**Kick-off: automatic calf milk feeder with two stalls**

Dairy farms want calves fed in small warm portions all day without someone mixing by hand. They run the feeder and pay for its repairs, so they want common spares and work they can do from the aisle. We plan 800 a year.

**Feeding**
- 50 calves, 25 a stall, up to 8 litres a day each, in 0.5 litre portions at 42 °C from mains water at 10 °C.
- 60 to 80 g of milk powder a portion. Store 35 kg (0.6 kg/l).
- Each calf is known by its 134.2 kHz ear tag.

**Size and handling**
- Whole station within 2.0 m wide and 2.1 m deep, on concrete.
- Filling edge no higher than 1.35 m. A 25 kg bag rested on it must not tip anything.
- 250 kg in all, with nothing over 90 kg to move in one lift.

**Calves**
- Stalls at most 430 mm wide inside, so that a calf can't turn. Teats 500 to 650 mm above the floor.
- A calf pushes sideways with 500 N, up to 0.85 m high. It must not reach the machine.
- The pen's rails arrive on the left, 622 and 965 mm high: 42 mm tube, M10 bolt.

**Supplies and surroundings**
- 400 V three-phase, 16 A CEE plug, 5.4 kW at most. Water at 1 to 6 bar through a half-inch hose.
- Ammonia, splashed milk and hosing down. All that milk touches is washed daily with detergent at up to 60 °C, without tools.
- Drinking water protected to EN 1717. Safety distances to EN ISO 13857.

**Cost**
- Works cost of 4,000 euros, bought parts included.

Our own shop cuts, folds, welds and machines metal and routes board. Suppliers cast, forge, spin, galvanise, extrude, mould rubber and plastics, form sheet plastic, populate circuit boards and print small runs.

# The design

**What 50 calves ask of one machine**

50 calves at 8 litres make 800 portions a day, one every 108 s on average. Heating one takes 0.5 × 4.19 × 32 = 67 kJ. The load cases are 35 kg of powder over a rotor, a calf leaning on a stall, and daily detergent.

**Design decisions**

1. **One mixer serves both stalls.** A mixer for each would double the motor, shaft seal and pump. At 108 s a portion, one is enough if the calves take turns, and the cost aim settles it.

2. **Powder falls into the jar.** The hopper stands over the mixer. A hopper alongside would need an auger tube that has to be opened for cleaning, while the outlet here is a straight tube 58.5 long. The jar's rim is at 695, the water spout ends at 715, the powder outlet at 730, and the deck is at 785.

3. **The hopper flares.** 35 kg at 0.6 kg/l is 58 litres. A straight drum 350 across, about the cabinet's depth, would need 603 of height and put the rim at 1,388, over the limit. The bowl therefore opens from 300 to a drum of 500. About 63 litres fit under the guard grid, with the rim at 1,205.

4. **Powder is metered by volume and time.** Load cells would correct for density, but they cost money and dislike hosing. A flat star turns under a fixed tongue. Its pockets have about 12,200 mm² of open area and are 3.04 deep, so they hold 37 cm³ a turn. At 1,340 / 50 = 26.8 rpm that is 9.9 g/s, and 80 g takes 8 s.

5. **Torque for a full hopper.** About 16 kg stands directly over the floor. With friction of 0.6 at a mean radius of 0.1 m, the rotor needs 0.6 × 156 × 0.1 = 9 N m at the floor; the agitator's drag comes on top and is to be tested. A 90 W motor gives 0.64 × 50 × 0.54 = 17 N m through a size 030 worm gearbox. At the 30 N m peak, the 5 mm cross pin in the 17 mm shaft carries 30,000 / 17 = 1.8 kN on each shear plane. The shaft stands on the worm wheel, so its 6003 bearing floats by 1 in the collar.

6. **The milk is stirred from below.** A whisk from above would compete with powder, water and detergent for the jar's mouth. A 54 mm blade sits directly on a 2,800 rpm motor. With an assumed power number of 1, it takes 1,000 × 46.7³ × 0.054⁵ = 47 W of the motor's 120 W. The price is a face seal under milk, so a weep hole shows a leak before it reaches the motor.

7. **Warm water is stored.** Heating a portion during the 8 s dose would take 67 / 8 = 8.4 kW, over the 5.4 kW limit. A 7 litre boiler with a 5 kW heater recovers a portion in 13 s. It is open to the spout, so 1.52 mm sheet carries only a head of water.

8. **Milk runs downhill, and the calf lifts it.** From the jar it falls through the pump to an upright manifold whose lowest valve drains the line. A centrifugal pump lets the calf suck through it at standstill; a peristaltic one would block. Half a litre stands at about 535 and the teat is at 577, so milk doesn't run out when the calf lets go. For washing, each teat hose goes onto a rinse tube over the jar and the pump drives the line round.

9. **Stainless only where it earns its cost.** Cabinet, drum and powder parts are 304; boiler, manifold and spouts are 316. Stall frames and posts are galvanised mild steel, because stainless there would spend the budget on plain tube. Bowl and shoulder covers are vacuum formed: at 800 a year a cheap forming tool suits them better than a large injection mould.

10. **Calves stay behind boards.** The mixing unit stands in an alcove of 18 mm plywood, with the stalls behind it. Teats are held by wing nuts on the aisle side. Posts, boards and stalls bolt together, so the station arrives in pieces. The rear board is split to fit the router, and a stall's front plate splices it.

11. **No hand meets a moving blade.** The grid has 38 mm squares, 300 above the agitator's tips; the standard asks for 200. A coded switch on the curved door breaks the contactor coils of mixer and powder motor. The milk pump stays live for washing with the door open.

**How the pieces are made**

- Cabinet, doors, control box, rotor arms, floor brackets: laser-cut 304, folded or rolled. Blanks have room for bends and corner notches.
- Drum and boiler shell: rolled and seam welded. Lid: spun.
- Shaft, collar, hub, mixer base, heater boss, teat holders: turned. The hub is reamed after its arms are welded on.
- Manifold: sawn from square bar and drilled from both ends.
- Bowl and covers: vacuum formed with 1.2 to 1.5° of draft on their steep walls.
- Jar and terminal shells: injection moulded with draft, because they need clear or close-fitting walls.
- Stall frames and posts: sawn or bent tube, welded, then galvanised. Hoops and rails have drain holes for the zinc.
- Stall panels, 15 mm HDPE, and boards: routed.
- Bought: gearmotor, mixer motor, pumps, valves, heater, tag readers, switchgear, hinges, latches, teats, seals.

**Cables and hoses**

- Power, sensor and valve leads enter the control box through three membrane plates. Reader leads leave by glands in the rear wall.
- Milk hoses are 8 bore and long enough to reach the rinse tubes. Their teat ends have spring clips, the others ear clamps.

**Building it, and getting back in**

1. Weld base, walls, headers, valve plate and deck; fit the feet.
2. Build the mixer on its bracket and screw it into the recess.
3. Bolt the spacer to the gearmotor and hang both under the deck with two countersunk screws.
4. Fit control box, pumps, manifold, water parts and boiler, then the side doors.
5. Fit shaft, covers, bowl, collar and rotor. The tongue goes in last, because the star runs under it.
6. Add drum, band, grid, lid, terminal, jar and curved door.
7. On site, set posts, boards, rails and stalls, then slide the unit in, screw a bracket to each side of its tray, anchor both with the side doors open, and connect it.

The jar lifts 13 and comes out forwards. The gearmotor leaves through the right door once the hopper is empty and grid, tongue, rotor, collar with shaft, and two countersunk screws are out; the bowl stays.

**Check against the brief**

- 800 a year: not shown. The processes suit the number, but our shop's hours for it are to be worked out.
- 50 calves: to be tested. Heating and dosing keep up, with 13 and 8 s of the 108; drinking time decides.
- 42 °C and 60 to 80 g: to be tested. A timed dose drifts with powder density.
- 35 kg: met if the powder is levelled under the grid, 63 litres × 0.6 = 38 kg.
- Ear tags: to be tested. Each stall has a 134.2 kHz reader on its left side, seen from the aisle, and a tag in the calf's left ear is the farthest from it.
- Filling edge: met, 1,205 against 1,350.
- Bag on the edge: to be tested. Standing free, the 80 kg unit would need its centre of mass 25 × 175 / 80 = 55 behind the front feet; the cabinet's middle is 143 behind. With the bag on it and its mass centred there, a pull of (80 × 143 − 25 × 175) × 9.81 / 1,205 = 58 N at the rim would tip it towards the user. So a bracket on each side, 171 behind the front feet, bolts its base tray to the concrete with two M10 anchors. At an assumed pull of 250 N each bracket holds (250 − 58) × 1,205 / 171 / 2 = 680 N; how the anchors hold in the farm's concrete is the part to test.
- Footprint: met, about 1,720 × 1,840 over lugs, soles and hopper lid, within 2,000 × 2,100.
- Mass: estimated at 225 kg of the 250, with 80 kg (90 allowed in one lift) for the mixing unit and its floor brackets but without the rails above the boards; to be weighed with them.
- Stall width: met, 385 of at most 430. Teats: met, 577, between 500 and 650.
- Calves kept from the machine: missed. Boards and front plates stop them, but a tall calf may get its muzzle over the 1,128 high board. Rails between the posts must close the space above the boards, at a height still to be worked out from the tallest calf; the rear posts end at 1,287 and may have to be longer. The model doesn't have these rails, and they hold up its release.
- 500 N push: to be tested. Shared by two legs, 500 × 850 / 2 / 1,098 mm³ = 194 MPa against 235. The 6.35 mm soles and their anchors are the doubtful part; the soles' bending and the anchors' pull must be worked out before release.
- Pen rails: met, lugs 44 apart for the 42 mm tube at 622 and 965, with 11 mm holes for M10.
- 16 A plug: met, heater and power supply load the fullest phase with 7.2 + 0.6 = 7.8 A. 5.4 kW: met. With everything on, the ratings would add up to 5,000 + 90 + 120 + 60 + 92 = 5,362 W, but motors draw more than they deliver, and the 38 W left don't cover the losses of three small ones. So the controller pauses the heater while any of them runs. Heater and power supply take 5,000 + 92 = 5,092 W, which leaves 308 W for the supply's losses, and the heater's 13 s a portion still fit into the 108. Water: met, by a 1 to 6 bar reducer with a half-inch union and a 10 bar valve. At 1 bar its 3 mm bore passes about 0.6 × 7.07 × 14.1 = 60 cm³/s before other losses, half a litre in 8 s.
- EN 1717: not assured. The air gap is drawn at 20 mm, the least allowed, with nothing left for the spout's weld or the jar's seat, so the spout has to end higher. EN ISO 13857: met at the grid, 300 against 200. Star and blade behind the curved door rely on its switch; their stopping time is to be measured.
- Ammonia and hosing: to be tested. Moist ammonia can crack stressed brass, so the pressure reducer, its backnut and the hose union have to change to stainless.
- Washing without tools: to be tested. Someone must move the hoses, and their teat ends have to hold without ear clamps. One that slips off throws detergent at 60 °C at whoever stands at the open door, so each end has a spring clip worked by hand, whose grip on the smooth rinse tube is to be tested. Teats and their elbows lie outside the loop and are washed by hand. About 1 cm³ stays below the drain valve, and the low loops of the teat hoses may hold more. The jar at 60 °C is to be tested.
- Repairs: to be tried from the aisle. Standard motors, bearing and valves; teats change from the aisle's side, the right one by reaching behind the cabinet.
- 4,000 euros: not costed, and open until it is. One mixer, timed dosing, galvanised stalls and formed plastics serve it.

Steam is the other weak spot: the powder outlet is only 35 above the jar and may cake. Mesh in the curved door vents it; if trials still show caking, the outlet needs a shutter.

design.py (build123d, millimetres) builds the pieces and their assembly, and ends with product, the parts list, where each made piece names the folder of its shop programs. Its other words: bodies: what moves as one, the first standing still; joins: how the copies of a body hold; joints: a tree, each at 0 in the pose drawn; after: joints that move first; holds_by: the pair that keeps a setting, or hand, or load; loose: taken away before the rest moves; stops: copies that meet at the end of a range; couples: gears, screws, belts and cables; cables: drawn only; order: each copy with the way it comes from, and how far; show: about six seconds of the product at work; stands: false if it is held, hung or bolted down; mounted: what a wall, door or bench holds; carries: the load of its use; yearly: how many are made in a year; spec: the ratings, loads, sizes and flows of such a product; drives: what moves each axis; unit: two parts of one bought reducer or screw. Part 1 of 5:

FILE: design.py
"""Automatic calf milk feeder: mixing unit, two stalls and the board alcove that holds them."""
import math

from build123d import *


PX, NX, PY, NY, PZ, NZ = (Vector(v) for v in ((1, 0, 0), (-1, 0, 0), (0, 1, 0), (0, -1, 0), (0, 0, 1), (0, 0, -1)))
CUT = Mode.SUBTRACT

# Stock
SKIN, SHEET, STOUT, PLATE, THICK = 0.91, 1.52, 1.9, 3.04, 7.94
BEND, PLATE_BEND = 2, 4  # inside radii
RELIEF = 4.5  # corner notch of a pan
RIVET_HOLE = 4.1
CLEAR = {3: 3.4, 4: 4.5, 5: 5.5, 6: 6.6, 8: 9, 10: 11}
CLINCH = {4: (5.4, 7.9, 2), 5: (6.4, 8.7, 2), 6: (8.7, 11, 4)}  # shank, body, height
PORT, PORT_PITCH = 10, 1  # M10 x 1 for hose tails and probes
VALVE_PORT, VALVE_PITCH = 12, 1.5

# Cabinet; its pieces have their origin on the floor under the hopper's axis
LEFT, RIGHT, FRONT, REAR = -265, 295, -100, 235
SILL, FLOOR, DECK, EAVES, TOP = 30, 50, 785, 830, 848
RETURN = 25
RECESS_LEFT, RECESS_RIGHT, RECESS = -186.5, 172, -46
HEADER = 748
DOOR_GAP, DOOR_DEPTH = 3, 14
PARTITION, PARTITION_TOP = -60, 725
FOOT_INSET = 24
FLOOR_BRACKET, FLOOR_BRACKET_Y = (130, 48, 60), 95  # length, height and foot; clear of the drain hose and under the side doors
LATCH_Y, LATCH_Z, CAM_REACH, CAM_PLAY = -28, 514, 44, 0.2
CAM_HALF, CAM_EDGE, CAM_BEVEL = 9, 0.8, 25
OUTLET_YS, OUTLET_Z = (125, 160), 332
RATING_PLATE = (68, 796, 80, 60)  # y, z, width, height
BLANKING_PLATE = (240, 680, 64, 64)  # x, z, width, height
SWITCH = Vector(RIGHT, 60, 790)

# Hinges and curved door
HINGE_AXIS, HINGE_LEAF, HINGE_LENGTH, HINGE_SEAT, HINGE_STOP = 7.5, 7, 62, 3, 110
HINGE_HOLES = (11.5, 20)
FRONT_HINGE_X, FRONT_HINGE_ZS = -185, (160, 418, 752)
SIDE_HINGE_Y, SIDE_HINGE_ZS = REAR - RETURN - DOOR_GAP / 2, (140, 420, 700)
BOW_R, BOW_ARC, BOW_LOW, BOW_TOP, BOW_END, BOW_STANDOFF = 185, 52, 35, 850, 177, 4.5
FLAP_ARC, FLAP_LOW, FLAP_TOP = 44, 615, 728
MESH, MESH_ARC, MESH_LAP, MESH_ZS = 0.5, 46, 8, ((75, 605), (738, 795))
HANDLE_X, HANDLE_Z, HANDLE_CENTRES = 165, 615, 117
CATCH_X, CATCH_Z, MAGNET_HEIGHT = 186, 525, 3.5
GUARD_Z, GUARD_Y, GUARD_BODY, ACTUATOR_X = 640, -75, (26, 36, 13), 163  # door switch

# Shoulder covers
COVER_WALL, COVER_PLAY, COVER_EDGE, DRAFT = 2.4, 0.5, 6, 1.5
LEAN = math.tan(math.radians(DRAFT))  # of the vacuum-formed pieces
COVER_CORNER, COVER_CROWN, COVER_SPLIT = 857, 929, 1.5
SCALLOP_R, SCALLOP_Z = 190, 864
ROOF_SEAL_ARC, ROOF_SEAL_Z = 121, 848

# Hopper
DRUM_R, DRUM_TOP, RIM_BEAD = 250, 1205, 5
BOWL_WALL, BOWL_FLOOR_R, BOWL_KNEE, BOWL_SHOULDER, LEDGE, BOWL_TOP = 3.5, 150, (179, 856), (245, 939), (255.4, 961), 1002
RIM_DRAFT = 1.2
BOWL_R = LEDGE[0] + (BOWL_TOP - LEDGE[1]) * math.tan(math.radians(RIM_DRAFT))
DRUM_SEAL_LEG, DRUM_SEAL_FLOOR, DRUM_SEAL_HEIGHT = 1.5, 2, 14
DRUM_LOW = LEDGE[1] + BOWL_WALL + DRUM_SEAL_FLOOR
BAND_HEIGHT, BAND_ARC, BEAD = 44, 177, 4
BAND_TOP = BOWL_TOP + 0.3 + BEAD / 2  # room for the trimmed rim
BAND_LOW = BAND_TOP + BEAD / 2 - BAND_HEIGHT
BAND_LUG, BAND_LUG_X = (18, 26), 16
LID_R, LID_SKIRT, LID_DOME_R, LID_FLAT_R, LID_RISE = 253.5, 18, 243, 66, 20
GRIP_SPAN, GRIP_RISE, GRIP_WIDTH, CHEEK_SPAN = 236, 52, 34, 200
GRID_Z, GRID_R, GRID_RIM, GRID_SQUARE, GRID_PITCH = 1178, 244, 14, 38, 44
GRID_RIB, GRID_RIB_X, GRID_SCREW_R, GRID_LUG = (360, 25), 3 * GRID_PITCH, 237, (22, 28)

# Powder drive, measured from the deck's top
GEAR_BOLTS, GEAR_SPIGOT, GEAR_FLANGE, GEAR_RECESS, GEAR_FACE = 68, 50, 6, 4, 54.5  # output flange FA of a worm gearbox size 030
FLANGE_Z = -PLATE - THICK
WORM_Z, WORM_OFFSET, MOTOR_FACE, WORM_RATIO = FLANGE_Z - GEAR_FACE, 30, 55, 50
SPIGOT_LOW, SPIGOT_HOLE = FLANGE_Z - 3, GEAR_SPIGOT + 0.8
COUNTERSINK, COUNTERSINK_HOLE = 9.2, 5.2  # sinks an M4 head of ISO 10642 just under the deck's face
KEY, KEY_LENGTH, KEY_DEPTH = 5, 36, 3
PIN, PIN_Z = 5, 56
BEARING_Z, COLLAR_FLANGE, COLLAR_TOP, COLLAR_D, SEAL, SEAL_TOP = 2, 11, 30, 80, 7, 28
BEARING_WIDTH, BEARING_FLOAT = 10, 1  # the shaft stands on the worm wheel, so its bearing floats in the collar
SEAT_TOP = BEARING_Z + BEARING_WIDTH + BEARING_FLOAT
HUB_SEAT, HUB_D, ARM_WIDTH, SWEEP_R = 36, 28, 40, 108
SWEEP_Z, RAKE_X = BOWL_WALL + 1.5, 80
STAR_BORE, STAR_ROOT, STAR_FINGER, STAR_FINGERS, STAR_PITCH = 96, 148, 10, 7, 20  # fingers on each side of the sweep arm, and degrees between them
STAR_NOTCH_X, STAR_EAR = 57, 8
AGITATOR_TIP = (172, 90)  # 300 under the grid; EN ISO 13857 asks 200 for squares up to 40
TONGUE_HALF, TONGUE_TIP, TONGUE_GAP = 32, -64, 9  # overhangs the outlet by more than the powder's slope
CHUTE_Y, CHUTE_D, CHUTE_WALL, CHUTE_LOW = -92, 38.1, 1.6, 730
BOWL_BOLT_R = 132
SHAFT_OUT = [(6.2, WORM_Z - 29), (6.99, WORM_Z - 28), (6.99, WORM_Z + 31.5), (10.5, WORM_Z + 31.5), (10.5, BEARING_Z), (8.505, BEARING_Z), (8.505, 30.5), (8.48, 31), (8.48, 66), (7.6, 68)]  # 17 k6 for a 6003
COLLAR_OUT = [(24.5, SPIGOT_LOW), (GEAR_SPIGOT / 2 - 0.02, SPIGOT_LOW + 0.5), (GEAR_SPIGOT / 2 - 0.02, 0), (COLLAR_D / 2, 0), (COLLAR_D / 2, BOWL_WALL), (44, BOWL_WALL),
              (44, 10), (43, COLLAR_FLANGE), (23, COLLAR_FLANGE), (23, 29), (22, COLLAR_TOP)]
COLLAR_IN = [(18.5, SPIGOT_LOW), (18, SPIGOT_LOW + 0.5), (18, 0), (17.51, 0.5), (17.51, SEAT_TOP), (15.5, SEAT_TOP), (15, SEAT_TOP + 1.5), (15, SEAL_TOP), (10, SEAL_TOP), (10, COLLAR_TOP)]  # 35 H7 for the bearing, 30 for the seal
HUB_OUT = [(16.5, 31), (17, 31.5), (17, HUB_SEAT), (HUB_D / 2, HUB_SEAT), (HUB_D / 2, 67), (13, 68)]
HUB_IN = [(9, 31), (8.5, 31.5), (8.5, 67.5), (9, 68)]

# Mixer
MIXER_Y, MIXER_Z, BASE_HEIGHT, BASE_D = -113, 422, 58, 100
MIXER_BOLTS, MIXER_MOTOR_LENGTH, WEEP_Z = 72, 120, 5
SEAT_D, SEAT_CUP, SEAT_Z, SUMP, SUMP_Z = 21, 21.5, 15, 70, 22  # the face seal's ceramic seat lies in a rubber cup
PORT_PLACES = ((180, 24), (0, 30), (45, 35))  # angle and height of milk outlet, jar probe and level electrode
SPOT_FACE, SPOT_DEPTH, PORT_DEPTH = 17, 1, 19
JAR_LOW, JAR_WIDE, JAR_HEIGHT, JAR_WALL, JAR_FLOOR = 96, 118, 215, 2.5, 3
JAR_SPIGOT, JAR_SKIRT, JAR_GROOVE = 44, 11.5, (41.7, 50, 54)  # radius, length; the groove of an O-ring 83 x 3
JAR_Z = MIXER_Z + BASE_HEIGHT
BLADE_R, BLADE_Z = 27, MIXER_Z + 35
BLADE_STUD, DOME_NUT_HEIGHT, DOME_NUT_DEPTH = 10, 12, 9.5  # the stud passes the locking ring of a DIN 986 nut
CAPACITOR = Vector(PARTITION + SHEET, 5, 258)
CAPACITOR_D, CAPACITOR_LENGTH, CAPACITOR_STUD, CAPACITOR_POLES, CAPACITOR_WIRE, CAPACITOR_TAIL = 30, 70, 10, 8, 2.6, 32
BASE_OUT = [(49.5, 0), (BASE_D / 2, 0.5), (BASE_D / 2, 45.5), (49.5, 46), (JAR_SPIGOT, 46), (JAR_SPIGOT, 57), (43, BASE_HEIGHT)]
BASE_IN = [(16.5, 0), (16, 0.5), (16, 12), (8.5, 12), (8.5, SEAT_Z), (SEAT_D / 2, SEAT_Z), (SEAT_D / 2, 21.5), (11, SUMP_Z), (33, SUMP_Z), (SUMP / 2, 24), (SUMP / 2, 57.5), (35.5, BASE_HEIGHT)]
SPOUT_D, SPOUT_WALL, SPOUT_BEND = 9.525, 0.9, 20
SPOUT_X, SPOUT_Y, RISER_X, SPOUT_TOP, SPOUT_END = 30, -95, 90, 755, JAR_Z + JAR_HEIGHT + 20  # an air gap of 20 over the jar, EN 1717
SPOUT_PATH, GUIDE_PATH = ([(side * RISER_X, -15, z), (side * RISER_X, SPOUT_Y, z), (side * RISER_X, SPOUT_Y, SPOUT_TOP), (side * SPOUT_X, SPOUT_Y, SPOUT_TOP), (side * SPOUT_X, SPOUT_Y, SPOUT_END)]
                          for side, z in ((1, 595), (-1, 228)))
STAY_Z, RINSE_AHEAD, RINSE_LENGTH = 722, 36, 27

# Boiler of 7 litres
BOILER_X, BOILER_Y, BOILER_LOW, BOILER_HEIGHT, BOILER_R, BOILER_END = 100, 138, 115, 416, 75, THICK
BOILER_PORTS, BOILER_LOW_PORTS = [(0, -52), (52, 0)], [(-20, 0), (20, 0)]  # outlet, probe; inlet, drain
BOSS_THREAD, BOSS_PITCH, BOSS_HEIGHT, HEATER_GASKET = 47.8, 2.309, 18, 2  # G1 1/2
BOSS_OUT = [(27.5, -4), (28, -3.5), (28, 0), (31, 0), (31, 17.5), (30.5, BOSS_HEIGHT)]
BOSS_IN = [(BOSS_THREAD / 2, -4), (BOSS_THREAD / 2, BOSS_HEIGHT)]

# Valves and pumps; the milk falls all the way from the jar to the lowest valve, which drains it
MANIFOLD, MANIFOLD_LENGTH, MANIFOLD_Y, MANIFOLD_Z = 38.1, 180, 165, 175
GALLERY_Z, FEED_DEPTH = MANIFOLD / 2, 15
VALVE_PITCH_Y, VALVE_LIFT, VALVE_FLANGE, VALVE_HOLES = 60, 4, 5, ((12, 23), (-12, -23))
MILK_SEAT, WATER_SEAT, VALVE_GROOVE, SEALING_RING = 7, 3, (4.6, 7.2, 1.55), 1.5  # 1 bar lifts the milk valve with 4 N, 10 bar the water valve with 7 N
PUMP_OUTLET = Vector(27, 45, 13)
PUMP = Vector(PARTITION - GALLERY_Z - PUMP_OUTLET.X, 20, MANIFOLD_Z - PUMP_OUTLET.Z)
DOSER = Vector(PARTITION, 75, 295)
CAN = Vector(-208, 5, FLOOR)
INLET = Vector(240, REAR - SHEET, 170)
METER = Vector(INLET.X, REAR - SHEET, 420)
COCK = Vector(268, 162, FLOOR)

# Control box behind the left door; its own x runs to the rear and its y from the valve plate to the lid
BOX_Y, BOX_HALF, BOX_LOW, BOX_TOP, BOX_DEPTH, BOX_WINDOW = 84, 122, 355, 770, 84, (196, 387)
BOX_MIDDLE = (BOX_LOW + BOX_TOP) / 2
RAIL_ZS, RAIL_LENGTH, RAIL_HOLES = (692, 578), 194, 160
ENTRY_WIDTH, ENTRY_PITCH = 24, 18
BUS_Y, BUS_ZS, BUS_HOLE = 60, (392, 428, 464, 500), 12  # two readers, junction box, terminal's socket
PCB, STANDOFF = 1.6, 8
MAIN_BOARD, MAIN_HOLES, MAIN_BOARD_Z = (190, 100), (180, 60), 465
GASKET, GASKET_WIDTH, LID_STANDOFF = 4.8, 8, 5
BOX_FACE = BOX_DEPTH + LID_STANDOFF + SHEET

# Hand terminal
TERMINAL, TERMINAL_TILT = Vector(352, -65, 864), 25
SHELL, SHELL_CORNER, SHELL_WALL, SHELL_DRAFT, TUB_DEPTH, CAP_DEPTH = (84, 190), 14, 2.2, 3.5, 18, 16
SHELL_SCREWS, KEY_BOARD, KEY_HOLES, KEY_BOARD_Z = (56, 160), (66, 130), (56, 120), -8
SHELL_GAP, SHELL_SEAL, CORD_Z = 1, (3, 1.5), -7
CRADLE_TOP, CRADLE_HOOK = 90, 16
DISPLAY_Y, DISPLAY_WINDOW, KEYPAD_Y = 44, (56, 36), -32
DISPLAY_PLUG, KEYPAD_PLUG = (0, 52), (0, -2)

# Alcove
PLY, ALCOVE_LEFT, ALCOVE_RIGHT, ALCOVE_FRONT, ALCOVE_BACK, ALCOVE_HEIGHT = 18, -724, 708, -138, 448, 1128
REAR_BOARD_ENDS = (-800, 175, 785)  # two boards, spliced by a stall's front plate, to fit the router's table
WINDOW_SPANS, WINDOW_LOW, WINDOW_TOP = ((-537, -147), (-95, 138)), 538, 616
POST_D, POST_WALL, FRONT_POST, REAR_POST, FRONT_POST_Y, REAR_POST_XS = 73.025, 4.6, 1372, 1287, -112, (-772, 748)
POST_SOLE, POST_SOLE_BACK, POST_ANCHORS = (130, 100), 22, [(x, y, 0) for x in (-52, 52) for y in (-5, 62)]
FRONT_BOLT_ZS, REAR_BOLT_ZS, LUG_ZS, LUG, LUG_GAP = (366, 866), (240, 975), (622, 965), 6.35, 44
MAST_D, MAST_WALL, MAST_LOW, MAST_TOP = 63.5, 2.9, 1290, 1900
DIVIDER_D, DIVIDER, DIVIDER_HEIGHT = 60.325, Vector(-139, 1502, 0), 1380
CORNER_LEG, CORNER_WIDTH, CORNER_HOLES, CORNER_ZS = 100, 36, (40, 84), (200, 1088)
PIPE, PIPE_D, PIPE_WALL, PIPE_HEIGHT, CLIP_ZS, TIE_ZS = Vector(655, -48, 0), 75, 2.2, 1420, (195, 1075), (260, 480, 760, 820)
WATER_HOSE, PILOT, PILOT_DEPTH = 20, 3, 14
PIPE_EXIT, PIPE_EXIT_AT = 45, ((110, 1188), (70, 973))  # angle and height for the water and the mains
JUNCTION, SOCKET = Vector(-50, ALCOVE_BACK, 1000), Vector(ALCOVE_RIGHT, 72, 740)

# Stalls; their pieces have their origin on the floor, in the middle of the front plate's back
STALLS = [Vector(x, ALCOVE_BACK + PLY, 0) for x in (-352, 97)]
STALL_WIDTH, STALL_LENGTH, HOOP_Z, HOOP_BEND, RAIL_HEIGHT = 400, 984, 1055, 64, 1008
TUBE, TUBE_WALL, TUBE_CORNER, TOP_RAIL, RAIL_START = 25.4, 1.6, 2, 22.225, 62
TOP_RAIL_LENGTH = STALL_LENGTH - TUBE / 2 - RAIL_START
RAIL_VENT = TOP_RAIL_LENGTH - 27  # drains the zinc
PANEL, PANEL_LOW, PANEL_TOP, PANEL_YS, PANEL_BOLT_YS, PANEL_BOLT_ZS = 15, 383, 868, (12, 966), (35, 940), (440, 812)
GROOVE_Z, GROOVE_YS, GROOVE, GROOVE_DEPTH = 585, (120, 860), 12.7, 2
STALL_SHEET, STALL_FLANGE, STALL_FRONT_HEIGHT = 2.28, 55, 1040
STALL_INNER = (STALL_WIDTH - PANEL) / 2
TEAT_Z, HOLDER_LENGTH, HOLDER_BOLTS, HOLDER_STUD = 577, 25, 54, 4
HOLDER_OUT = [(32.5, 0), (33, 0.5), (33, HOLDER_LENGTH - 1), (32, HOLDER_LENGTH)]
HOLDER_IN = [(21.5, 0), (21.5, 4.2), (PORT / 2, 4.2), (PORT / 2, HOLDER_LENGTH)]
READER_Y, READER_Z, READER_LEAD = 185, 670, (-STALL_INNER + 20, 595)
READER_SIZE, SHIELD, SHIELD_Y = 200, 340, 230


def at(point, way=PZ, x=None):
    """The place whose z axis points along way."""
    return Location(Plane(origin=point, x_dir=x, z_dir=way))


def ray(angle):
    return Vector(math.cos(math.radians(angle)), math.sin(math.radians(angle)), 0)


def spots(way, *points):
    """Seats of fasteners: a point on the face under the head, and the way out of that face."""
    return [(Vector(p), way) for p in points]


def circle_of(d, count, start, z=0, centre=(0, 0, 0), way=PZ):
    return spots(way, *(Vector(centre) + ray(start + 360 * k / count) * d / 2 + PZ * z for k in range(count)))


def corners(size, z=0):
    return [(i * size[0] / 2, j * size[1] / 2, z) for i in (-1, 1) for j in (-1, 1)]


def behind(seats, grip):
    """The seats of the nuts on the far side of a stack."""
    return [(p - way * grip, -way) for p, way in seats]


def moved(seats, *places):
    return [((place * Pos(p)).position, (place * Pos(way)).position - place.position) for place in places for p, way in seats]


def radial(angles, r, heights):
    return [(ray(a) * r + PZ * z, ray(a)) for a in angles for z in heights]


# Places and seats
HINGES = [(Vector(FRONT_HINGE_X, FRONT, z), NY, PX) for z in FRONT_HINGE_ZS]
HINGES += [(Vector(x, SIDE_HINGE_Y, z), out, NY) for x, out in ((LEFT, NX), (RIGHT, PX)) for z in SIDE_HINGE_ZS]
FRAME_RIVETS, DOOR_RIVETS = ([(p + out * HINGE_SEAT + across * side * HINGE_HOLES[0] + PZ * k * HINGE_HOLES[1], out) for p, out, across in HINGES for k in (-1, 1)] for side in (-1, 1))
FEET = spots(NZ, *((x, y, FLOOR - STOUT) for x in (LEFT + FOOT_INSET, RIGHT - FOOT_INSET) for y in (FRONT + FOOT_INSET, REAR - FOOT_INSET)))
FLOOR_BRACKETS = [Pos(RIGHT - SHEET, FLOOR_BRACKET_Y, 0), Pos(LEFT + SHEET, FLOOR_BRACKET_Y, 0) * Rot(0, 0, 180)]
TRAY_SEATS = spots(PX, (PLATE, -55, 38), (PLATE, 55, 38))
TRAY_SCREWS = moved(TRAY_SEATS, *FLOOR_BRACKETS)
TRAY_NUTS = behind(TRAY_SCREWS, PLATE + STOUT)
BOW_FACE = FRONT - BOW_STANDOFF - SHEET
FLAP_RIVETS = radial((273 - FLAP_ARC, 267 + FLAP_ARC), BOW_R + SHEET, (FLAP_LOW + 12, FLAP_TOP - 12))
HANDLE_SCREWS = spots(PY, *((HANDLE_X, BOW_FACE + SHEET, HANDLE_Z + k * HANDLE_CENTRES / 2) for k in (-1, 1)))
CATCH = spots(NY, (CATCH_X, FRONT, CATCH_Z))
LATCHES = [(Vector(LEFT, LATCH_Y, LATCH_Z), NX), (Vector(RIGHT, LATCH_Y, LATCH_Z), PX)]
CAM_SEAT = DOOR_DEPTH + PLATE + CAM_PLAY
CAM_WASHERS = behind(LATCHES, CAM_SEAT + PLATE)
CAM_SCREWS = behind(LATCHES, CAM_SEAT + PLATE + 1)
OUTLETS = spots(NX, *((LEFT, y, OUTLET_Z) for y in OUTLET_YS))
RATING_RIVETS = spots(NX, *((LEFT - SHEET, RATING_PLATE[0] + y, RATING_PLATE[1] + z) for y, z, _ in corners((RATING_PLATE[2] - 16, RATING_PLATE[3] - 16))))
CAN_SOCKET = spots(NX, (LEFT, 188, 775))
BUTTON = spots(NY, (-246, FRONT, 418))
LARGE_PLUG = spots(NY, (-228, FRONT, 460))
SMALL_PLUGS = spots(NY, (226, FRONT, 239)) + spots(NX, (LEFT, 150, 805))
SPARE_RIVETS = spots(NY, (-222, FRONT, 590)) + spots(NX, *((LEFT, y, OUTLET_Z - 55) for y in (105, 140)))
BLANKING_HOLES = spots(PZ, (-22, 22, SHEET), (22, 22, SHEET), (0, -22, SHEET))
BLANKING_AT = at((BLANKING_PLATE[0], FRONT, BLANKING_PLATE[1]), NY, PX)
BLANKING_RIVETS = moved(BLANKING_HOLES, BLANKING_AT)
GUARD_AT = at((RECESS_RIGHT, GUARD_Y, GUARD_Z), NX, PY)
GUARD_HOLES = spots(PZ, *((2, y, GUARD_BODY[2]) for y in (-11, 11)))
GUARD_SCREWS = moved(GUARD_HOLES, GUARD_AT)
ACTUATOR_SCREW = spots(NY, (ACTUATOR_X, BOW_FACE, GUARD_Z))
WALL_GROMMETS = spots(NY, (-135, RECESS, 330), (125, RECESS, 469), (75, RECESS, 270))  # milk, probes, motor
DRAIN = spots(PZ, (-215, 100, FLOOR))
COVER_OUT = COVER_WALL + COVER_PLAY
COVER_RIVET_Z = (EAVES + TOP) / 2
COVER_SEAT = COVER_OUT + 0.3  # on the drafted skirt
COVER_RIVETS = [seat for x, out in ((LEFT, NX), (RIGHT, PX)) for seat in
                spots(out, *(Vector(x, y, COVER_RIVET_Z) + out * COVER_SEAT for y in (-45, 180))) + spots(PY, (out.X * 100, REAR + COVER_SEAT, COVER_RIVET_Z))]
COLLAR_SCREWS = circle_of(GEAR_BOLTS, 4, 0, DECK + COLLAR_FLANGE)
GEAR_SCREWS = circle_of(GEAR_BOLTS, 4, 45, DECK + FLANGE_Z - GEAR_FLANGE, way=NZ)  # tightened on the bench with a short-arm key
SPACER_SCREWS = circle_of(GEAR_BOLTS, 2, 22.5, DECK)  # hold the drive while the collar is off
TONGUE_SCREWS = spots(PZ, *((x, -BOWL_BOLT_R, DECK + BOWL_WALL + SHEET) for x in (-14, 14)))
BOWL_SCREWS = TONGUE_SCREWS + spots(PZ, *(ray(a) * BOWL_BOLT_R + PZ * (DECK + BOWL_WALL) for a in (60, 120)))
BOWL_NUTS = spots(NZ, *((p.X, p.Y, DECK - PLATE) for p, _ in BOWL_SCREWS))
BAND_LUG_Y = math.sqrt((BOWL_R + SKIN) ** 2 - BAND_LUG_X ** 2)
BAND_SCREW = spots(PX, (BAND_LUG_X + THICK, BAND_LUG_Y + BAND_LUG[0] / 2, BAND_LOW + BAND_HEIGHT / 2))
GRID_TURN = math.degrees(math.acos(GRID_RIB_X / GRID_SCREW_R))
GRID_ANGLES = (GRID_TURN, 180 - GRID_TURN, 180 + GRID_TURN, -GRID_TURN)  # at the ends of the ribs
GRID_SCREWS = spots(PZ, *(ray(a) * GRID_SCREW_R + PZ * (GRID_Z + PLATE) for a in GRID_ANGLES))
MIXER = Pos(0, MIXER_Y, MIXER_Z)
MOTOR_HOLES = circle_of(MIXER_BOLTS, 4, 67.5, way=NZ)
PORTS = [seat for a, z in PORT_PLACES for seat in radial([a], BASE_D / 2 - SPOT_DEPTH, [z])]
WEEP = radial([180], BASE_D / 2, [WEEP_Z])
MOTOR_SCREWS = moved(MOTOR_HOLES, MIXER * Pos(0, 0, -PLATE - MIXER_MOTOR_LENGTH))
BRACKET_SCREWS = spots(PY, *((x, RECESS + SHEET, MIXER_Z - z) for x in (-32, 32) for z in (81, 31)))
CAPACITOR_SEAT = spots(PX, CAPACITOR)
BOILER = Pos(BOILER_X, BOILER_Y, BOILER_LOW)
STAND = BOILER * Rot(0, 0, 90)
STAND_HOLES = spots(PZ, *corners((80, 190), FLOOR + STOUT - BOILER_LOW))
STAND_SCREWS = moved(STAND_HOLES, STAND)
BOILER_TOP_PORTS = spots(PZ, *((BOILER_X + x, BOILER_Y + y, BOILER_LOW + BOILER_HEIGHT) for x, y in BOILER_PORTS))
PUMP_FOOT = 4
PUMP_SCREWS = spots(PZ, *((PUMP.X + x, PUMP.Y + y, FLOOR + PUMP_FOOT) for x, y in ((-34, -38), (34, -38), (0, 50))))
FLOOR_NUTS = behind(STAND_SCREWS, 2 * STOUT) + behind(PUMP_SCREWS, PUMP_FOOT + STOUT)
MANIFOLD_AT = at((PARTITION, MANIFOLD_Y, MANIFOLD_Z), NX, NY)
VALVE_PORTS = spots(PZ, *((0, k * VALVE_PITCH_Y, MANIFOLD) for k in (1, 0, -1)))
VALVE_TAPS = [(p + Vector(hole), way) for p, way in VALVE_PORTS for hole in VALVE_HOLES]
VALVE_SCREWS = moved(VALVE_TAPS, MANIFOLD_AT * Pos(0, 0, VALVE_FLANGE))
FEED_PORT = spots(PX, (MANIFOLD / 2, 0, GALLERY_Z))
GALLERY_ENDS = [(way * MANIFOLD_LENGTH / 2 + PZ * GALLERY_Z, way) for way in (NY, PY)]
MANIFOLD_HOLES = spots(NZ, (-12, 45, 0), (12, -45, 0))
MANIFOLD_SCREWS = moved(MANIFOLD_HOLES, MANIFOLD_AT * Pos(0, 0, -SHEET))
EAR = 3  # thickness of the lugs on bought units
DOSER_SCREWS = spots(NX, *(DOSER + (-EAR, y, 0) for y in (-37, 37)))
METER_AT = at(METER, NX, NY)
METER_HOLES = spots(PX, *((EAR, 0, z) for z in (-27, 27)))
METER_SCREWS = moved(METER_HOLES, METER_AT)
WATER_VALVE = INLET + (0, -45, 20)
BOX = Pos(PARTITION, BOX_Y, 0) * Rot(0, 0, 90)
BOX_HOLES = spots(PY, *((x, SHEET, z) for x in (-90, 90) for z in (402, 635)))
RAIL_SEATS = spots(PY, *((k * RAIL_HOLES / 2, SHEET + 1, z) for z in RAIL_ZS for k in (-1, 1)))
BOX_LID_HOLES = spots(PY, *((x, BOX_FACE, z) for x, z in ((-111.5, 400), (-111.5, 725), (111.5, 400), (111.5, 725))))
BOX_RIVETS, RAIL_RIVETS, BOX_LID_SCREWS = (moved(seats, BOX) for seats in (BOX_HOLES, RAIL_SEATS, BOX_LID_HOLES))
ENTRIES = {"Power entry": (at((55, 0, 751), PY, PX), (3, 6.5, 7.5, 10.5, 12)),  # chassis earth, mixer, powder motor, heater, mains
           "Sensor entry": (at((-37, 0, 373), PY, PX), (4.5,) * 7),  # door switch, jar probe, electrode, boiler probe, meter, water valve, detergent pump
           "Valve entry": (at((42, 52, BOX_LOW), PZ, PX), (6.5, 4.5, 4.5, 4.5, 4.5))}  # milk pump, button, three valves
BUS_HOLES = spots(PX, *((BOX_HALF, BUS_Y, z) for z in BUS_ZS))
BUS_GROMMETS = moved(BUS_HOLES, BOX)
GLANDS = spots(PY, *((p.X, REAR, p.Z) for p, _ in BUS_GROMMETS[:3]))
SWITCH_CASE = (64, 64, 50)
SWITCH_ENTRIES = [SWITCH + (-SHEET - SWITCH_CASE[2] / 2, SWITCH_CASE[0] / 2, z) for z in (-16, 16)]
MAINS_GLAND = spots(PY, (SWITCH_ENTRIES[0].X, REAR, SWITCH_ENTRIES[0].Z))
BOX_EARTHS = spots(PY, (-60, 0, 751)) + spots(NY, (-40, BOX_FACE, 470))  # box, lid
WALL_EARTHS = spots(NY, (-20, REAR, 690)) + spots(PY, (-130, REAR - SHEET, 250))  # chassis, bond to the stalls
EARTHS = moved(BOX_EARTHS, BOX) + WALL_EARTHS
SWITCH_SCREWS = spots(PX, *(SWITCH + (5, y, z) for y, z, _ in corners((36, 36))))
MAIN_BOARD_PLACE = at((0, STANDOFF, MAIN_BOARD_Z), PY, NX)
BOARD_HOLES = moved(spots(PZ, *corners(MAIN_HOLES, PCB)), MAIN_BOARD_PLACE)
BOARD_SCREWS = moved(BOARD_HOLES, BOX)
MODULES = {"Earth terminal": (-84, 0, 12, 54), "Circuit breaker": (-68, 0, 18, 70), "Contactor": (-40, 0, 36, 70),  # x, rail, width, depth
           "Power supply": (-60, 1, 70, 62), "Motor breaker": (-1.5, 1, 45, 80), "Residual current breaker": (58, 1, 72, 74)}
CONTACTOR_XS = [MODULES["Contactor"][0] + 37 * k for k in range(4)]  # pump, mixer, powder motor, heater
TERMINAL_PLACE = Pos(TERMINAL) * Rot(90 - TERMINAL_TILT, 0, 0)
CRADLE_SIDE = RIGHT - TERMINAL.X
CRADLE_HOLES = spots(PX, *((CRADLE_SIDE + PLATE, y, -52) for y in (-78, -54)))
CRADLE_RIVETS = moved(CRADLE_HOLES, TERMINAL_PLACE)
SHELL_SEATS = moved(spots(NZ, *corners(SHELL_SCREWS, -2.5)), TERMINAL_PLACE)
CORD_HOLE = spots(Vector(0, -ray(SHELL_DRAFT).X, -ray(SHELL_DRAFT).Y), (0, -SHELL[1] / 2 - CORD_Z * math.tan(math.radians(SHELL_DRAFT)), CORD_Z))
CORD_GLAND = moved(CORD_HOLE, TERMINAL_PLACE)
KEY_BOARD_SCREWS = moved(spots(PZ, *corners(KEY_HOLES, KEY_BOARD_Z + PCB)), TERMINAL_PLACE)
FRONT_POSTS = [Vector(ALCOVE_LEFT - PLY - POST_D / 2, FRONT_POST_Y, 0), Vector(ALCOVE_RIGHT + PLY + POST_D / 2, FRONT_POST_Y, 0)]
REAR_POSTS = [Vector(x, ALCOVE_BACK + PLY + POST_D / 2, 0) for x in REAR_POST_XS]
PENNY = 1.5
POST_WASHERS = [(Vector(x, FRONT_POST_Y, z), way) for x, way in ((ALCOVE_LEFT, PX), (ALCOVE_RIGHT, NX)) for z in FRONT_BOLT_ZS]
POST_WASHERS += spots(NY, *((x, ALCOVE_BACK, z) for x in REAR_POST_XS for z in REAR_BOLT_ZS))
POST_BOLTS = [(p + way * PENNY, way) for p, way in POST_WASHERS]
LUGS = [FRONT_POSTS[0] + (-math.sqrt((POST_D / 2) ** 2 - (LUG_GAP / 2) ** 2), y, z) for z in LUG_ZS for y in (-LUG_GAP / 2 - LUG, LUG_GAP / 2)]
CORNERS = [Pos(x, ALCOVE_BACK, z) * Rot(0, 0, turn) for x, turn in ((ALCOVE_LEFT, -90), (ALCOVE_RIGHT, 180)) for z in CORNER_ZS]
CORNER_SEATS = spots(PY, *((s, PLATE, 0) for s in CORNER_HOLES)) + spots(PX, *((PLATE, s, 0) for s in CORNER_HOLES))
CORNER_BOLTS = moved(CORNER_SEATS, *CORNERS)
CLIP_SCREWS = spots(NX, *((ALCOVE_RIGHT - 8, PIPE.Y, z) for z in CLIP_ZS))
JUNCTION_SCREWS = spots(NY, *(JUNCTION + (0, -EAR, z) for z in (-44, 44)))
SOCKET_SCREWS = spots(NX, *(SOCKET + (-EAR, y, 0) for y in (-52, 52)))
JUNCTION_PILOTS = [(p - way * EAR, way) for p, way in JUNCTION_SCREWS]
RIGHT_PILOTS = spots(NX, *((ALCOVE_RIGHT, p.Y, p.Z) for p, _ in CLIP_SCREWS + SOCKET_SCREWS))
STALL_PLACES = [Pos(p) for p in STALLS]
PANEL_HOLES = [(y, z) for y in PANEL_BOLT_YS for z in PANEL_BOLT_ZS]
FRONT_PANEL_SEATS = [(out * (STALL_INNER + PANEL) + (0, PANEL_BOLT_YS[0], z), out) for out in (NX, PX) for z in PANEL_BOLT_ZS]
REAR_PANEL_SEATS = spots(NX, *((x, PANEL_BOLT_YS[1], z) for x in (-STALL_INNER - PANEL, STALL_INNER) for z in PANEL_BOLT_ZS))
PANEL_WASHERS, WASHER = moved(FRONT_PANEL_SEATS + REAR_PANEL_SEATS, *STALL_PLACES), 1.6
PANEL_BOLTS = [(p + way * WASHER, way) for p, way in PANEL_WASHERS]
PANEL_NUTS = moved(behind(FRONT_PANEL_SEATS, PANEL + STALL_SHEET) + behind(REAR_PANEL_SEATS, PANEL + PLATE), *STALL_PLACES)
RAIL_BOLTS = [(p + out * (STALL_INNER + LUG) + (0, PANEL_BOLT_YS[0], RAIL_HEIGHT), out) for p, out in zip(STALLS, (NX, PX))]
STALL_SEATS = spots(NY, *((x, -PLY, z) for x in (-140, 140) for z in (250, 900)))
STALL_BOLTS = moved(STALL_SEATS, *STALL_PLACES)
TEAT_PLACE = at((0, 0, TEAT_Z), NY, PZ)
HOLDER_HOLES = circle_of(HOLDER_BOLTS, 4, 45, HOLDER_LENGTH)
HOLDER_SEATS = moved(HOLDER_HOLES, TEAT_PLACE)
HOLDER_NUTS = moved(HOLDER_SEATS, *STALL_PLACES)
HOLDER_STUDS = [(p - way * (HOLDER_LENGTH + STALL_SHEET), way) for p, way in HOLDER_NUTS]
READER_HOLES = (150, 150)
READER_SEATS = spots(NX, *((-STALL_INNER - PANEL, READER_Y + y, READER_Z + z) for y, z, _ in corners(READER_HOLES)))
READER_SCREWS = moved(READER_SEATS, *STALL_PLACES)
PIPE_EXITS = [(ray(a) * PIPE_D / 2 + PZ * z, ray(a)) for a, z in PIPE_EXIT_AT]
LEAD_SEAT = spots(NY, (READER_LEAD[0], 0, READER_LEAD[1]))


# Features
def block(x0, x1, y0, y1, z0, z1, mode=Mode.ADD):
    with Locations(((x0 + x1) / 2, (y0 + y1) / 2, (z0 + z1) / 2)):
        Box(abs(x1 - x0), abs(y1 - y0), abs(z1 - z0), mode=mode)


def rod(point, way, d, length, mode=Mode.ADD):
    with Locations(at(point, way)):
        Cylinder(d / 2, length, align=(Align.CENTER, Align.CENTER, Align.MIN), mode=mode)


def holes(seats, d, reach=10):
    with Locations(*(at(p, way) for p, way in seats)):
        Cylinder(d / 2, 2 * reach, mode=CUT)


def drilled(seats, d, depth, tap=0, tap_depth=0):
    """Blind holes with a drill's point, and their threads."""
    with Locations(*(at(p - way * depth, -way) for p, way in seats)):
        Cone(d / 2, 0, 0.3 * d, align=(Align.CENTER, Align.CENTER, Align.MIN), mode=CUT)
    holes(seats, d, depth)
    if tap:
        holes(seats, tap, tap_depth)


def outline(points):
    """A polygon; a third number rounds that corner."""
    with BuildSketch() as sketch:
        Polygon(*(p[:2] for p in points), align=None)
        for p in points:
            if len(p) > 2 and p[2]:
                fillet(sketch.vertices().sort_by_distance((p[0], p[1], 0))[0], p[2])
    return sketch.sketch


def strip(points, t=SHEET, r=BEND):
    """The section of a bent sheet, which lies to the left of the points; a third number is that bend's inside radius."""
    line = [Vector(p[0], p[1]) for p in points]
    ways = [(b - a).normalized() for a, b in zip(line, line[1:])]
    near, far = [], []
    for p, given, a, b in zip(line, points, ways[:1] + ways, ways + ways[-1:]):
        turn, inside = a.cross(b).Z, given[2] if len(given) > 2 else r
        q = p + PZ.cross(a + b) * t / (1 + a.dot(b))
        radii = (0, 0) if abs(turn) < 1e-9 else (inside + t, inside) if turn > 0 else (inside, inside + t)
        near.append((p.X, p.Y, radii[0]))
        far.append((q.X, q.Y, radii[1]))
    return outline(near + far[::-1])


def slab(width, height, r, centre=(0, 0)):
    with BuildSketch() as sketch:
        with Locations(centre):
            RectangleRounded(width, height, r)
    return sketch.sketch


def hexagon(flats, sides=6, turn=0):
    with BuildSketch() as sketch:
        RegularPolygon(flats / 2, sides, major_radius=False, rotation=turn)
    return sketch.sketch


def along_x(section, x0, x1, mode=Mode.ADD):
    """Extrudes a section in y and z."""
    extrude(Plane.YZ.offset(x0) * section, x1 - x0, dir=PX, mode=mode)


def along_y(section, y0, y1, mode=Mode.ADD):
    """Extrudes a section in x and z."""
    extrude(Plane.XZ.offset(-y0) * section, y1 - y0, dir=PY, mode=mode)


def along_z(section, z0, z1, mode=Mode.ADD):
    extrude(Plane.XY.offset(z0) * section, z1 - z0, dir=PZ, mode=mode)


def lathe(profile, mode=Mode.ADD):
    """Revolves a closed profile of (radius, z) about z."""
    revolve(Plane.XZ * outline(profile), Axis.Z, mode=mode)


def sector(section, half, mode=Mode.ADD):
    """Revolves a section of (radius, z) by half degrees each way from the front."""
    revolve(Plane(origin=(0, 0, 0), x_dir=ray(270 - half), z_dir=ray(180 - half)) * section, Axis.Z, 2 * half, mode=mode)


def rectangle(x0, x1, y0, y1):
    return outline([(x0, y0), (x1, y0), (x1, y1), (x0, y1)])


def disc(d, centre):
    with BuildSketch() as sketch:
        with Locations(centre):
            Circle(d / 2)
    return sketch.sketch


def ring(inner, outer, z0, z1, mode=Mode.ADD):
    lathe([(inner, z0), (outer, z0), (outer, z1), (inner, z1)], mode)


def barb(point, way, length=22, d=9, bore=6):
    """A hose tail with one rib."""
    rod(point, way, d - 1, length)
    with Locations(at(Vector(point) + way * (length - 7), way)):
        Cone(d / 2, d / 2 - 0.5, 5, align=(Align.CENTER, Align.CENTER, Align.MIN))
    rod(point, way, bore, length, CUT)


# Chassis
def make_base_tray():
    x0, x1, y0, y1 = LEFT + SHEET, RIGHT - SHEET, FRONT + SHEET, REAR - SHEET
    with BuildPart() as tray:
        along_y(strip([(x1, SILL), (x1, FLOOR), (x0, FLOOR), (x0, SILL)], STOUT), y0 + 5, y1 - 5)
        along_x(strip([(y1, SILL), (y1, FLOOR), (y0, FLOOR)], STOUT), x0 + 5, x1 - 5)
        block(RECESS_LEFT - SHEET, RECESS_RIGHT + SHEET, y0 - 1, RECESS + SHEET, SILL, FLOOR + 1, CUT)
        for x in (RECESS_LEFT - SHEET, RECESS_RIGHT + SHEET):
            block(x - 3, x + 3, y0 - 1, y0 + 3, SILL, FLOOR + 1, CUT)  # clears the wall's bends
        holes(FEET, CLEAR[10])
        holes(FLOOR_NUTS + TRAY_NUTS, CLINCH[5][0])
        holes(DRAIN, 20)
        holes(spots(PZ, COCK), 14.3)
    return tray.part


def make_floor_bracket():  # takes two stainless floor anchors M10, so that a pull at the hopper's rim doesn't tip the unit
    length, height, foot = FLOOR_BRACKET
    with BuildPart() as bracket:
        along_y(strip([(0, height), (0, 0), (foot, 0)], PLATE, PLATE_BEND), -length / 2, length / 2)
        holes(TRAY_SEATS, CLEAR[5])
        holes(spots(PZ, (35, -35, 0), (35, 35, 0)), CLEAR[10])
    return bracket.part


def make_front_wall():
    plan = [(LEFT, FRONT + RETURN), (LEFT, FRONT), (RECESS_LEFT, FRONT), (RECESS_LEFT, RECESS), (RECESS_RIGHT, RECESS), (RECESS_RIGHT, FRONT), (RIGHT, FRONT), (RIGHT, FRONT + RETURN)]
    with BuildPart() as wall:
        along_z(strip(plan), SILL, TOP)
        block(RECESS_LEFT - 6, RECESS_RIGHT + 6, FRONT - 1, 0, EAVES - 3, TOP, CUT)
        block(RECESS_LEFT + 14, RECESS_RIGHT - 10, FRONT, 0, DECK - PLATE, TOP, CUT)  # the deck lies on this edge
        holes(FRAME_RIVETS[:6] + BLANKING_RIVETS + SPARE_RIVETS[:1], RIVET_HOLE)
        holes(GUARD_SCREWS, CLINCH[4][0], 20)
        holes(BRACKET_SCREWS, CLEAR[5])
        holes(CATCH, CLEAR[4])
        holes(BUTTON + SMALL_PLUGS[:1], 16.2)
        holes(LARGE_PLUG, 30)
        holes(WALL_GROMMETS, 20)
        holes(spots(NY, *((x, RECESS, z) for x, _, z in (SPOUT_PATH[0], GUIDE_PATH[0]))), 9.8)
    return wall.part


def make_rear_wall():
    with BuildPart() as wall:
        along_z(strip([(RIGHT, REAR - RETURN), (RIGHT, REAR), (LEFT, REAR), (LEFT, REAR - RETURN)]), SILL, TOP)
        block(-12, 12, REAR - 5, REAR + 1, EAVES - 1, TOP, CUT)  # where the covers meet
        holes(FRAME_RIVETS[6:] + COVER_RIVETS[2::3], RIVET_HOLE)
        holes(spots(PY, INLET), 27)
        holes(METER_SCREWS, CLINCH[4][0])
        holes(GLANDS, 16.3)
        holes(MAINS_GLAND, 20.3)
        holes(WALL_EARTHS, 5)
    return wall.part


def header(x, inward, rivets):
    section = [(x + inward * DOOR_DEPTH, HEADER), (x, HEADER), (x, TOP)]
    with BuildPart() as plate:
        along_y(strip(section[::-inward]), FRONT + RETURN, REAR - RETURN)
        holes(rivets, RIVET_HOLE)
        if inward > 0:
            holes(CAN_SOCKET + SMALL_PLUGS[1:], 16.2)
        else:
            holes(SWITCH_SCREWS, CLEAR[4])
            holes(spots(PX, SWITCH), 10)
    return plate.part


def make_left_header():
    return header(LEFT, 1, COVER_RIVETS[:2] + RATING_RIVETS)


def make_right_header():
    return header(RIGHT, -1, COVER_RIVETS[3:5] + CRADLE_RIVETS)


def make_rating_plate():
    with BuildPart() as plate:
        along_z(slab(*RATING_PLATE[2:], 3), 0, SHEET)
        holes(spots(PZ, *corners((RATING_PLATE[2] - 16, RATING_PLATE[3] - 16))), RIVET_HOLE)
    return plate.part


def make_blanking_plate():
    with BuildPart() as plate:
        along_z(slab(*BLANKING_PLATE[2:], 3), 0, SHEET)
        holes(BLANKING_HOLES, RIVET_HOLE)
    return plate.part


def make_keeper():  # stops the side door and takes its cam
    with BuildPart() as keeper:
        along_z(strip([(0, 38), (0, 0), (24, 0)], PLATE, PLATE_BEND), -22, 22)
    return keeper.part


def make_deck():
    r, back = BOWL_FLOOR_R, REAR - SHEET
    with BuildPart() as deck:
        along_x(strip([(back, DECK - 30), (back, DECK), (-r, DECK)], PLATE, PLATE_BEND), -r, r)
        for side in (-1, 1):
            along_z(outline([(side * 55, -r), (side * r, -r), (side * r, -55)]), DECK - 5, DECK + 1, CUT)  # clears the curved door
        holes(spots(PZ, (0, 0, DECK)), SPIGOT_HOLE)
        holes(spots(PZ, (0, CHUTE_Y, DECK)), CHUTE_D + 0.3)
        holes(COLLAR_SCREWS, CLEAR[6], 20)
        holes(BOWL_NUTS, CLINCH[5][0])
        with Locations(*(p for p, _ in SPACER_SCREWS)):
            CounterSinkHole(COUNTERSINK_HOLE / 2, COUNTERSINK / 2, 2 * PLATE, 90)
    return deck.part


def make_gearbox_spacer():  # keeps the motor clear of the deck, and takes the screws of gearbox, deck and collar
    with BuildPart() as spacer:
        ring(SPIGOT_HOLE / 2, 43, 0, THICK)
        holes(circle_of(GEAR_BOLTS, 8, 0), 6)
        holes(moved(SPACER_SCREWS, Pos(0, 0, -DECK)), 4)
    return spacer.part


def entry_opening(name, place=Pos(), grow=0):
    """Cuts the hole for a cable entry plate."""
    plate, cables = ENTRIES[name]
    extrude(place * plate * slab(ENTRY_PITCH * len(cables) + 6 + 2 * grow, ENTRY_WIDTH + 2 * grow, 6 + grow), 4, both=True, mode=CUT)


def make_valve_plate():
    y0, y1 = RECESS + SHEET, REAR - SHEET
    with BuildPart() as plate:
        along_z(strip([(PARTITION - 22, y0), (PARTITION + SHEET, y0), (PARTITION + SHEET, y1), (PARTITION - 22, y1)]), FLOOR, PARTITION_TOP)
        entry_opening("Sensor entry", BOX, 5)
        holes(BOX_RIVETS + RAIL_RIVETS, RIVET_HOLE)
        holes(MANIFOLD_SCREWS, CLEAR[5])
        holes(DOSER_SCREWS, CLINCH[4][0])
        holes(spots(PX, DOSER), 36)
        holes(CAPACITOR_SEAT, 8.5)
    return plate.part


def tube(d, wall, length, cross=(), hole=0, way=PX):
    with BuildPart() as pipe:
        ring(d / 2 - wall, d / 2, 0, length)
        if cross:
            holes(spots(way, *((0, 0, z) for z in cross)), hole, d)
    return pipe.part


def make_powder_outlet():
    return tube(CHUTE_D, CHUTE_WALL, DECK + BOWL_WALL - CHUTE_LOW)


def spout(path):
    with BuildPart() as pipe:
        with BuildLine():
            FilletPolyline(*path, radius=SPOUT_BEND)
        with BuildSketch(Plane(origin=path[0], z_dir=NY)):
            Circle(SPOUT_D / 2)
            Circle(SPOUT_D / 2 - SPOUT_WALL, mode=CUT)
        sweep()
    return pipe.part


def make_water_spout():
    return spout(SPOUT_PATH)


def make_detergent_guide():  # holds the detergent hose over the jar
    return spout(GUIDE_PATH)


def make_spout_stay():
    wall = RECESS - SPOUT_Y
    with BuildPart() as stay:
        along_x(strip([(-RINSE_AHEAD - 10, 0), (wall, 0), (wall, 26)], PLATE, PLATE_BEND), -9, 9)
        holes(spots(PZ, (0, 0, 0), (0, -RINSE_AHEAD, 0)), SPOUT_D + 0.1)
    return stay.part


def make_rinse_tube():  # a teat's hose goes on it, so that the pump washes the whole line round
    return tube(SPOUT_D, SPOUT_WALL, RINSE_LENGTH)


# Doors
def side_door(x, inward, rivets, latch):
    y0, y1, z0, z1, deep = FRONT + RETURN + DOOR_GAP, REAR - RETURN - DOOR_GAP, FLOOR + DOOR_GAP, HEADER - DOOR_GAP, x + inward * DOOR_DEPTH
    with BuildPart() as door:
        along_z(strip([(deep, y1), (x, y1), (x, y0), (deep, y0)][::inward]), z0 + RELIEF, z1 - RELIEF)
        along_y(strip([(deep, z1), (x, z1), (x, z0), (deep, z0)][::inward]), y0 + RELIEF, y1 - RELIEF)
        holes(rivets, RIVET_HOLE)
        holes([latch], 19.2)
        if inward > 0:
            holes(OUTLETS, 14.3)
            holes(SPARE_RIVETS[1:], RIVET_HOLE)
    return door.part


def make_left_door():
    return side_door(LEFT, 1, DOOR_RIVETS[6:12], LATCHES[0])


def make_right_door():
    return side_door(RIGHT, -1, DOOR_RIVETS[12:], LATCHES[1])


def make_curved_door():  # its fly mesh lets the mixer's steam out
    sin, cos = ray(BOW_ARC).Y, ray(BOW_ARC).X
    plan = [(FRONT_HINGE_X + DOOR_GAP / 2, FRONT), (-(BOW_R + FRONT * cos) / sin, FRONT), (0, -BOW_R / cos, BOW_R - SHEET), ((BOW_R + BOW_FACE * cos) / sin, BOW_FACE), (BOW_END, BOW_FACE)]
    with BuildPart() as door:
        along_z(strip(plan), BOW_LOW, BOW_TOP)
        along_y(slab(34, 28, 4, (CATCH_X - 6, CATCH_Z)), BOW_FACE, BOW_FACE + SHEET)  # tab for the magnet
        for side in (-1, 1):  # passes under the covers
            edge = ray(270 + side * (BOW_ARC - 1)) * 300
            along_z(outline([(0, 0), (edge.X, edge.Y), (edge.X, 0)]), EAVES - 3, BOW_TOP, CUT)
        for low, top in MESH_ZS:
            sector(rectangle(BOW_R - 5, BOW_R + 5, low, top), MESH_ARC, CUT)
        holes(DOOR_RIVETS[:6] + FLAP_RIVETS, RIVET_HOLE)
        holes(ACTUATOR_SCREW, CLEAR[4])
        holes(HANDLE_SCREWS, CLEAR[6])
    return door.part


def make_door_flap():
    with BuildPart() as flap:
        sector(outline([(BOW_R, FLAP_LOW), (BOW_R + SHEET, FLAP_LOW), (BOW_R + SHEET, FLAP_TOP), (BOW_R, FLAP_TOP)]), FLAP_ARC)
        holes(FLAP_RIVETS, RIVET_HOLE)
    return flap.part


def cam_blank():
    with BuildPart() as cam:
        along_z(slab(CAM_REACH + CAM_HALF, 2 * CAM_HALF, 3, ((CAM_REACH - CAM_HALF) / 2, 0)), 0, PLATE)
        block(-3.1, 3.1, -3.1, 3.1, 0, PLATE, CUT)  # the latch's 6 mm square
    return cam.part

def make_latch_cam():  # its bevels draw in a door that stands 2 ajar
    rise = CAM_HALF * math.tan(math.radians(CAM_BEVEL))
    with BuildPart() as cam:
        add(cam_blank())
        along_x(outline([(-CAM_HALF, 0), (CAM_HALF, 0), (CAM_HALF, CAM_EDGE), (0, CAM_EDGE + rise), (-CAM_HALF, CAM_EDGE)]), -CAM_HALF, CAM_REACH, Mode.INTERSECT)
    return cam.part


# Shoulder covers
BOWL_FLARE = (BOWL_SHOULDER[0] - BOWL_KNEE[0]) / (BOWL_SHOULDER[1] - BOWL_KNEE[1])


def cover_body(side, inset, low=EAVES):
    """The cover as a solid, less inset on all faces but its open underside."""
    half, mid, rise = (REAR - FRONT) / 2 + COVER_OUT, (FRONT + REAR) / 2, COVER_CROWN - COVER_CORNER
    arch = (half ** 2 + rise ** 2) / (2 * rise)
    outer, inner = (RIGHT if side > 0 else LEFT) + side * (COVER_OUT - inset), side * (COVER_SPLIT + inset)
    knee = SCALLOP_Z - inset * math.tan(math.atan(BOWL_FLARE) / 2)
    r, flare = SCALLOP_R + inset, 2 * LEAN * (TOP - low)
    scallop = outline([(0, low - 1), (r - LEAN * (knee - low + 1), low - 1), (r, knee, 12 + inset), (r + 80 * BOWL_FLARE, knee + 80), (0, knee + 80)])
    with BuildPart() as body:
        with BuildSketch(Plane.XY.offset(low)):
            with Locations(((outer + inner) / 2, mid)):
                Rectangle(abs(outer - inner) + flare, 2 * (half - inset) + flare)
        extrude(amount=COVER_CROWN + 5 - low, taper=DRAFT)
        rod((-400, mid, COVER_CROWN - arch), PX, 2 * (arch - inset), 800, Mode.INTERSECT)
        revolve(Plane(origin=(0, 0, 0), x_dir=NY, z_dir=NX) * scallop, Axis.Z, mode=CUT)  # clears the bowl
        level = [e for e in body.edges().filter_by(GeomType.CIRCLE) if e.bounding_box().size.Z < 0.01]
        fillet([e for e in body.edges() if e.bounding_box().max.Z > low + 1 and e not in level], COVER_EDGE - inset)
    return body.part


def cover(side, rivets):
    with BuildPart() as shell:
        add(cover_body(side, 0))
        add(cover_body(side, COVER_WALL, EAVES - 1), mode=CUT)
        holes(rivets, RIVET_HOLE, 5)
    return shell.part


def make_left_shoulder_cover():
    return cover(-1, COVER_RIVETS[:3])


def make_right_shoulder_cover():
    return cover(1, COVER_RIVETS[3:])


# Hopper
BOWL_PROFILE = [(0, DECK), (BOWL_FLOOR_R, DECK, 10), (*BOWL_KNEE, 30), (*BOWL_SHOULDER, 12), (BOWL_SHOULDER[0] + LEAN * (LEDGE[1] - BOWL_SHOULDER[1]), LEDGE[1], 4), (*LEDGE, 2), (BOWL_R, BOWL_TOP)]


def make_hopper_bowl():  # the drum stands on the ledge inside its rim
    with BuildPart() as bowl:
        revolve(Plane.XZ * strip(BOWL_PROFILE, BOWL_WALL), Axis.Z)
        holes(spots(PZ, (0, 0, DECK)), COLLAR_D + 1)
        holes(spots(PZ, (0, CHUTE_Y, DECK)), CHUTE_D + 0.9)
        holes(BOWL_SCREWS, CLEAR[6])
    return bowl.part


def make_hopper_drum():
    with BuildPart() as drum:
        ring(DRUM_R, DRUM_R + SKIN, DRUM_LOW, DRUM_TOP)
    return drum.part


def make_hopper_band():  # open at the back, where a screw draws it and the bowl's rim onto the drum's seal
    with BuildPart() as band:
        sector(rectangle(BOWL_R, BOWL_R + SKIN, BAND_LOW, BAND_TOP), BAND_ARC)
    return band.part


def make_band_lug():
    reach, height = BAND_LUG
    with BuildPart() as lug:
        along_z(outline([(0, -height / 2), (reach, -height / 2, 6), (reach, height / 2, 6), (0, height / 2)]), 0, THICK)
        holes(spots(PZ, (reach / 2, 0, 0)), CLEAR[6])
    return lug.part


LOWER_BEAD_R, UPPER_BEAD_R, RIM_BEAD_R = BOWL_R + SKIN + BEAD / 2, BOWL_R - BEAD / 2, DRUM_R - RIM_BEAD / 2


def band_bead(r):
    with BuildPart() as bead:
        sector(disc(BEAD, (r, 0)), BAND_ARC)
    return bead.part


def make_lower_bead():
    return band_bead(LOWER_BEAD_R)


def make_upper_bead():  # lies inside the band, and hangs it on the bowl's rim
    return band_bead(UPPER_BEAD_R)


def make_rim_bead():  # blunts and stiffens the drum's edge
    with BuildPart() as bead:
        Torus(RIM_BEAD_R, RIM_BEAD / 2)
    return bead.part


def make_guard_grid():  # lies over the powder and keeps hands from the rotor
    with BuildSketch() as openings:
        with GridLocations(GRID_PITCH, GRID_PITCH, 10, 10):
            Rectangle(GRID_SQUARE, GRID_SQUARE)
        Circle(GRID_R - GRID_RIM, mode=Mode.INTERSECT)
    with BuildPart() as grid:
        with BuildSketch():
            Circle(GRID_R)
            add([face for face in openings.faces() if face.area > GRID_SQUARE ** 2 / 5], mode=CUT)
        extrude(amount=PLATE)
        holes(moved(GRID_SCREWS, Pos(0, 0, -GRID_Z)), CLEAR[4])
    return grid.part


def make_grid_lug():
    with BuildPart() as lug:
        along_z(slab(2 * GRID_LUG[0], GRID_LUG[1], 5, (DRUM_R, 0)), 0, PLATE)
        rod((0, 0, 0), PZ, 2 * DRUM_R, PLATE, Mode.INTERSECT)
        holes(spots(PZ, (GRID_SCREW_R, 0, 0)), CLINCH[4][0])
    return lug.part


def make_grid_rib():
    with BuildPart() as rib:
        along_z(slab(*GRID_RIB, 3), -PLATE / 2, PLATE / 2)
    return rib.part


LID_SLOPE = 2 * math.atan(LID_RISE / (LID_DOME_R - LID_FLAT_R))  # where the dome meets the rim
LID_ARC = (LID_DOME_R - LID_FLAT_R) / math.sin(LID_SLOPE) - 6
LID_PROFILE = [(0, LID_RISE), (LID_DOME_R - LID_RISE / math.tan(LID_SLOPE), LID_RISE, LID_ARC - 30), (LID_DOME_R, 0, 10), (LID_R, 0, 2), (LID_R, -LID_SKIRT)]


def make_hopper_lid():
    with BuildPart() as lid:
        revolve(Plane.XZ * strip(LID_PROFILE, SKIN), Axis.Z)
    return lid.part


GRIP_FOOT = (LID_DOME_R - GRIP_SPAN) * math.tan(LID_SLOPE) + SKIN / math.cos(LID_SLOPE)
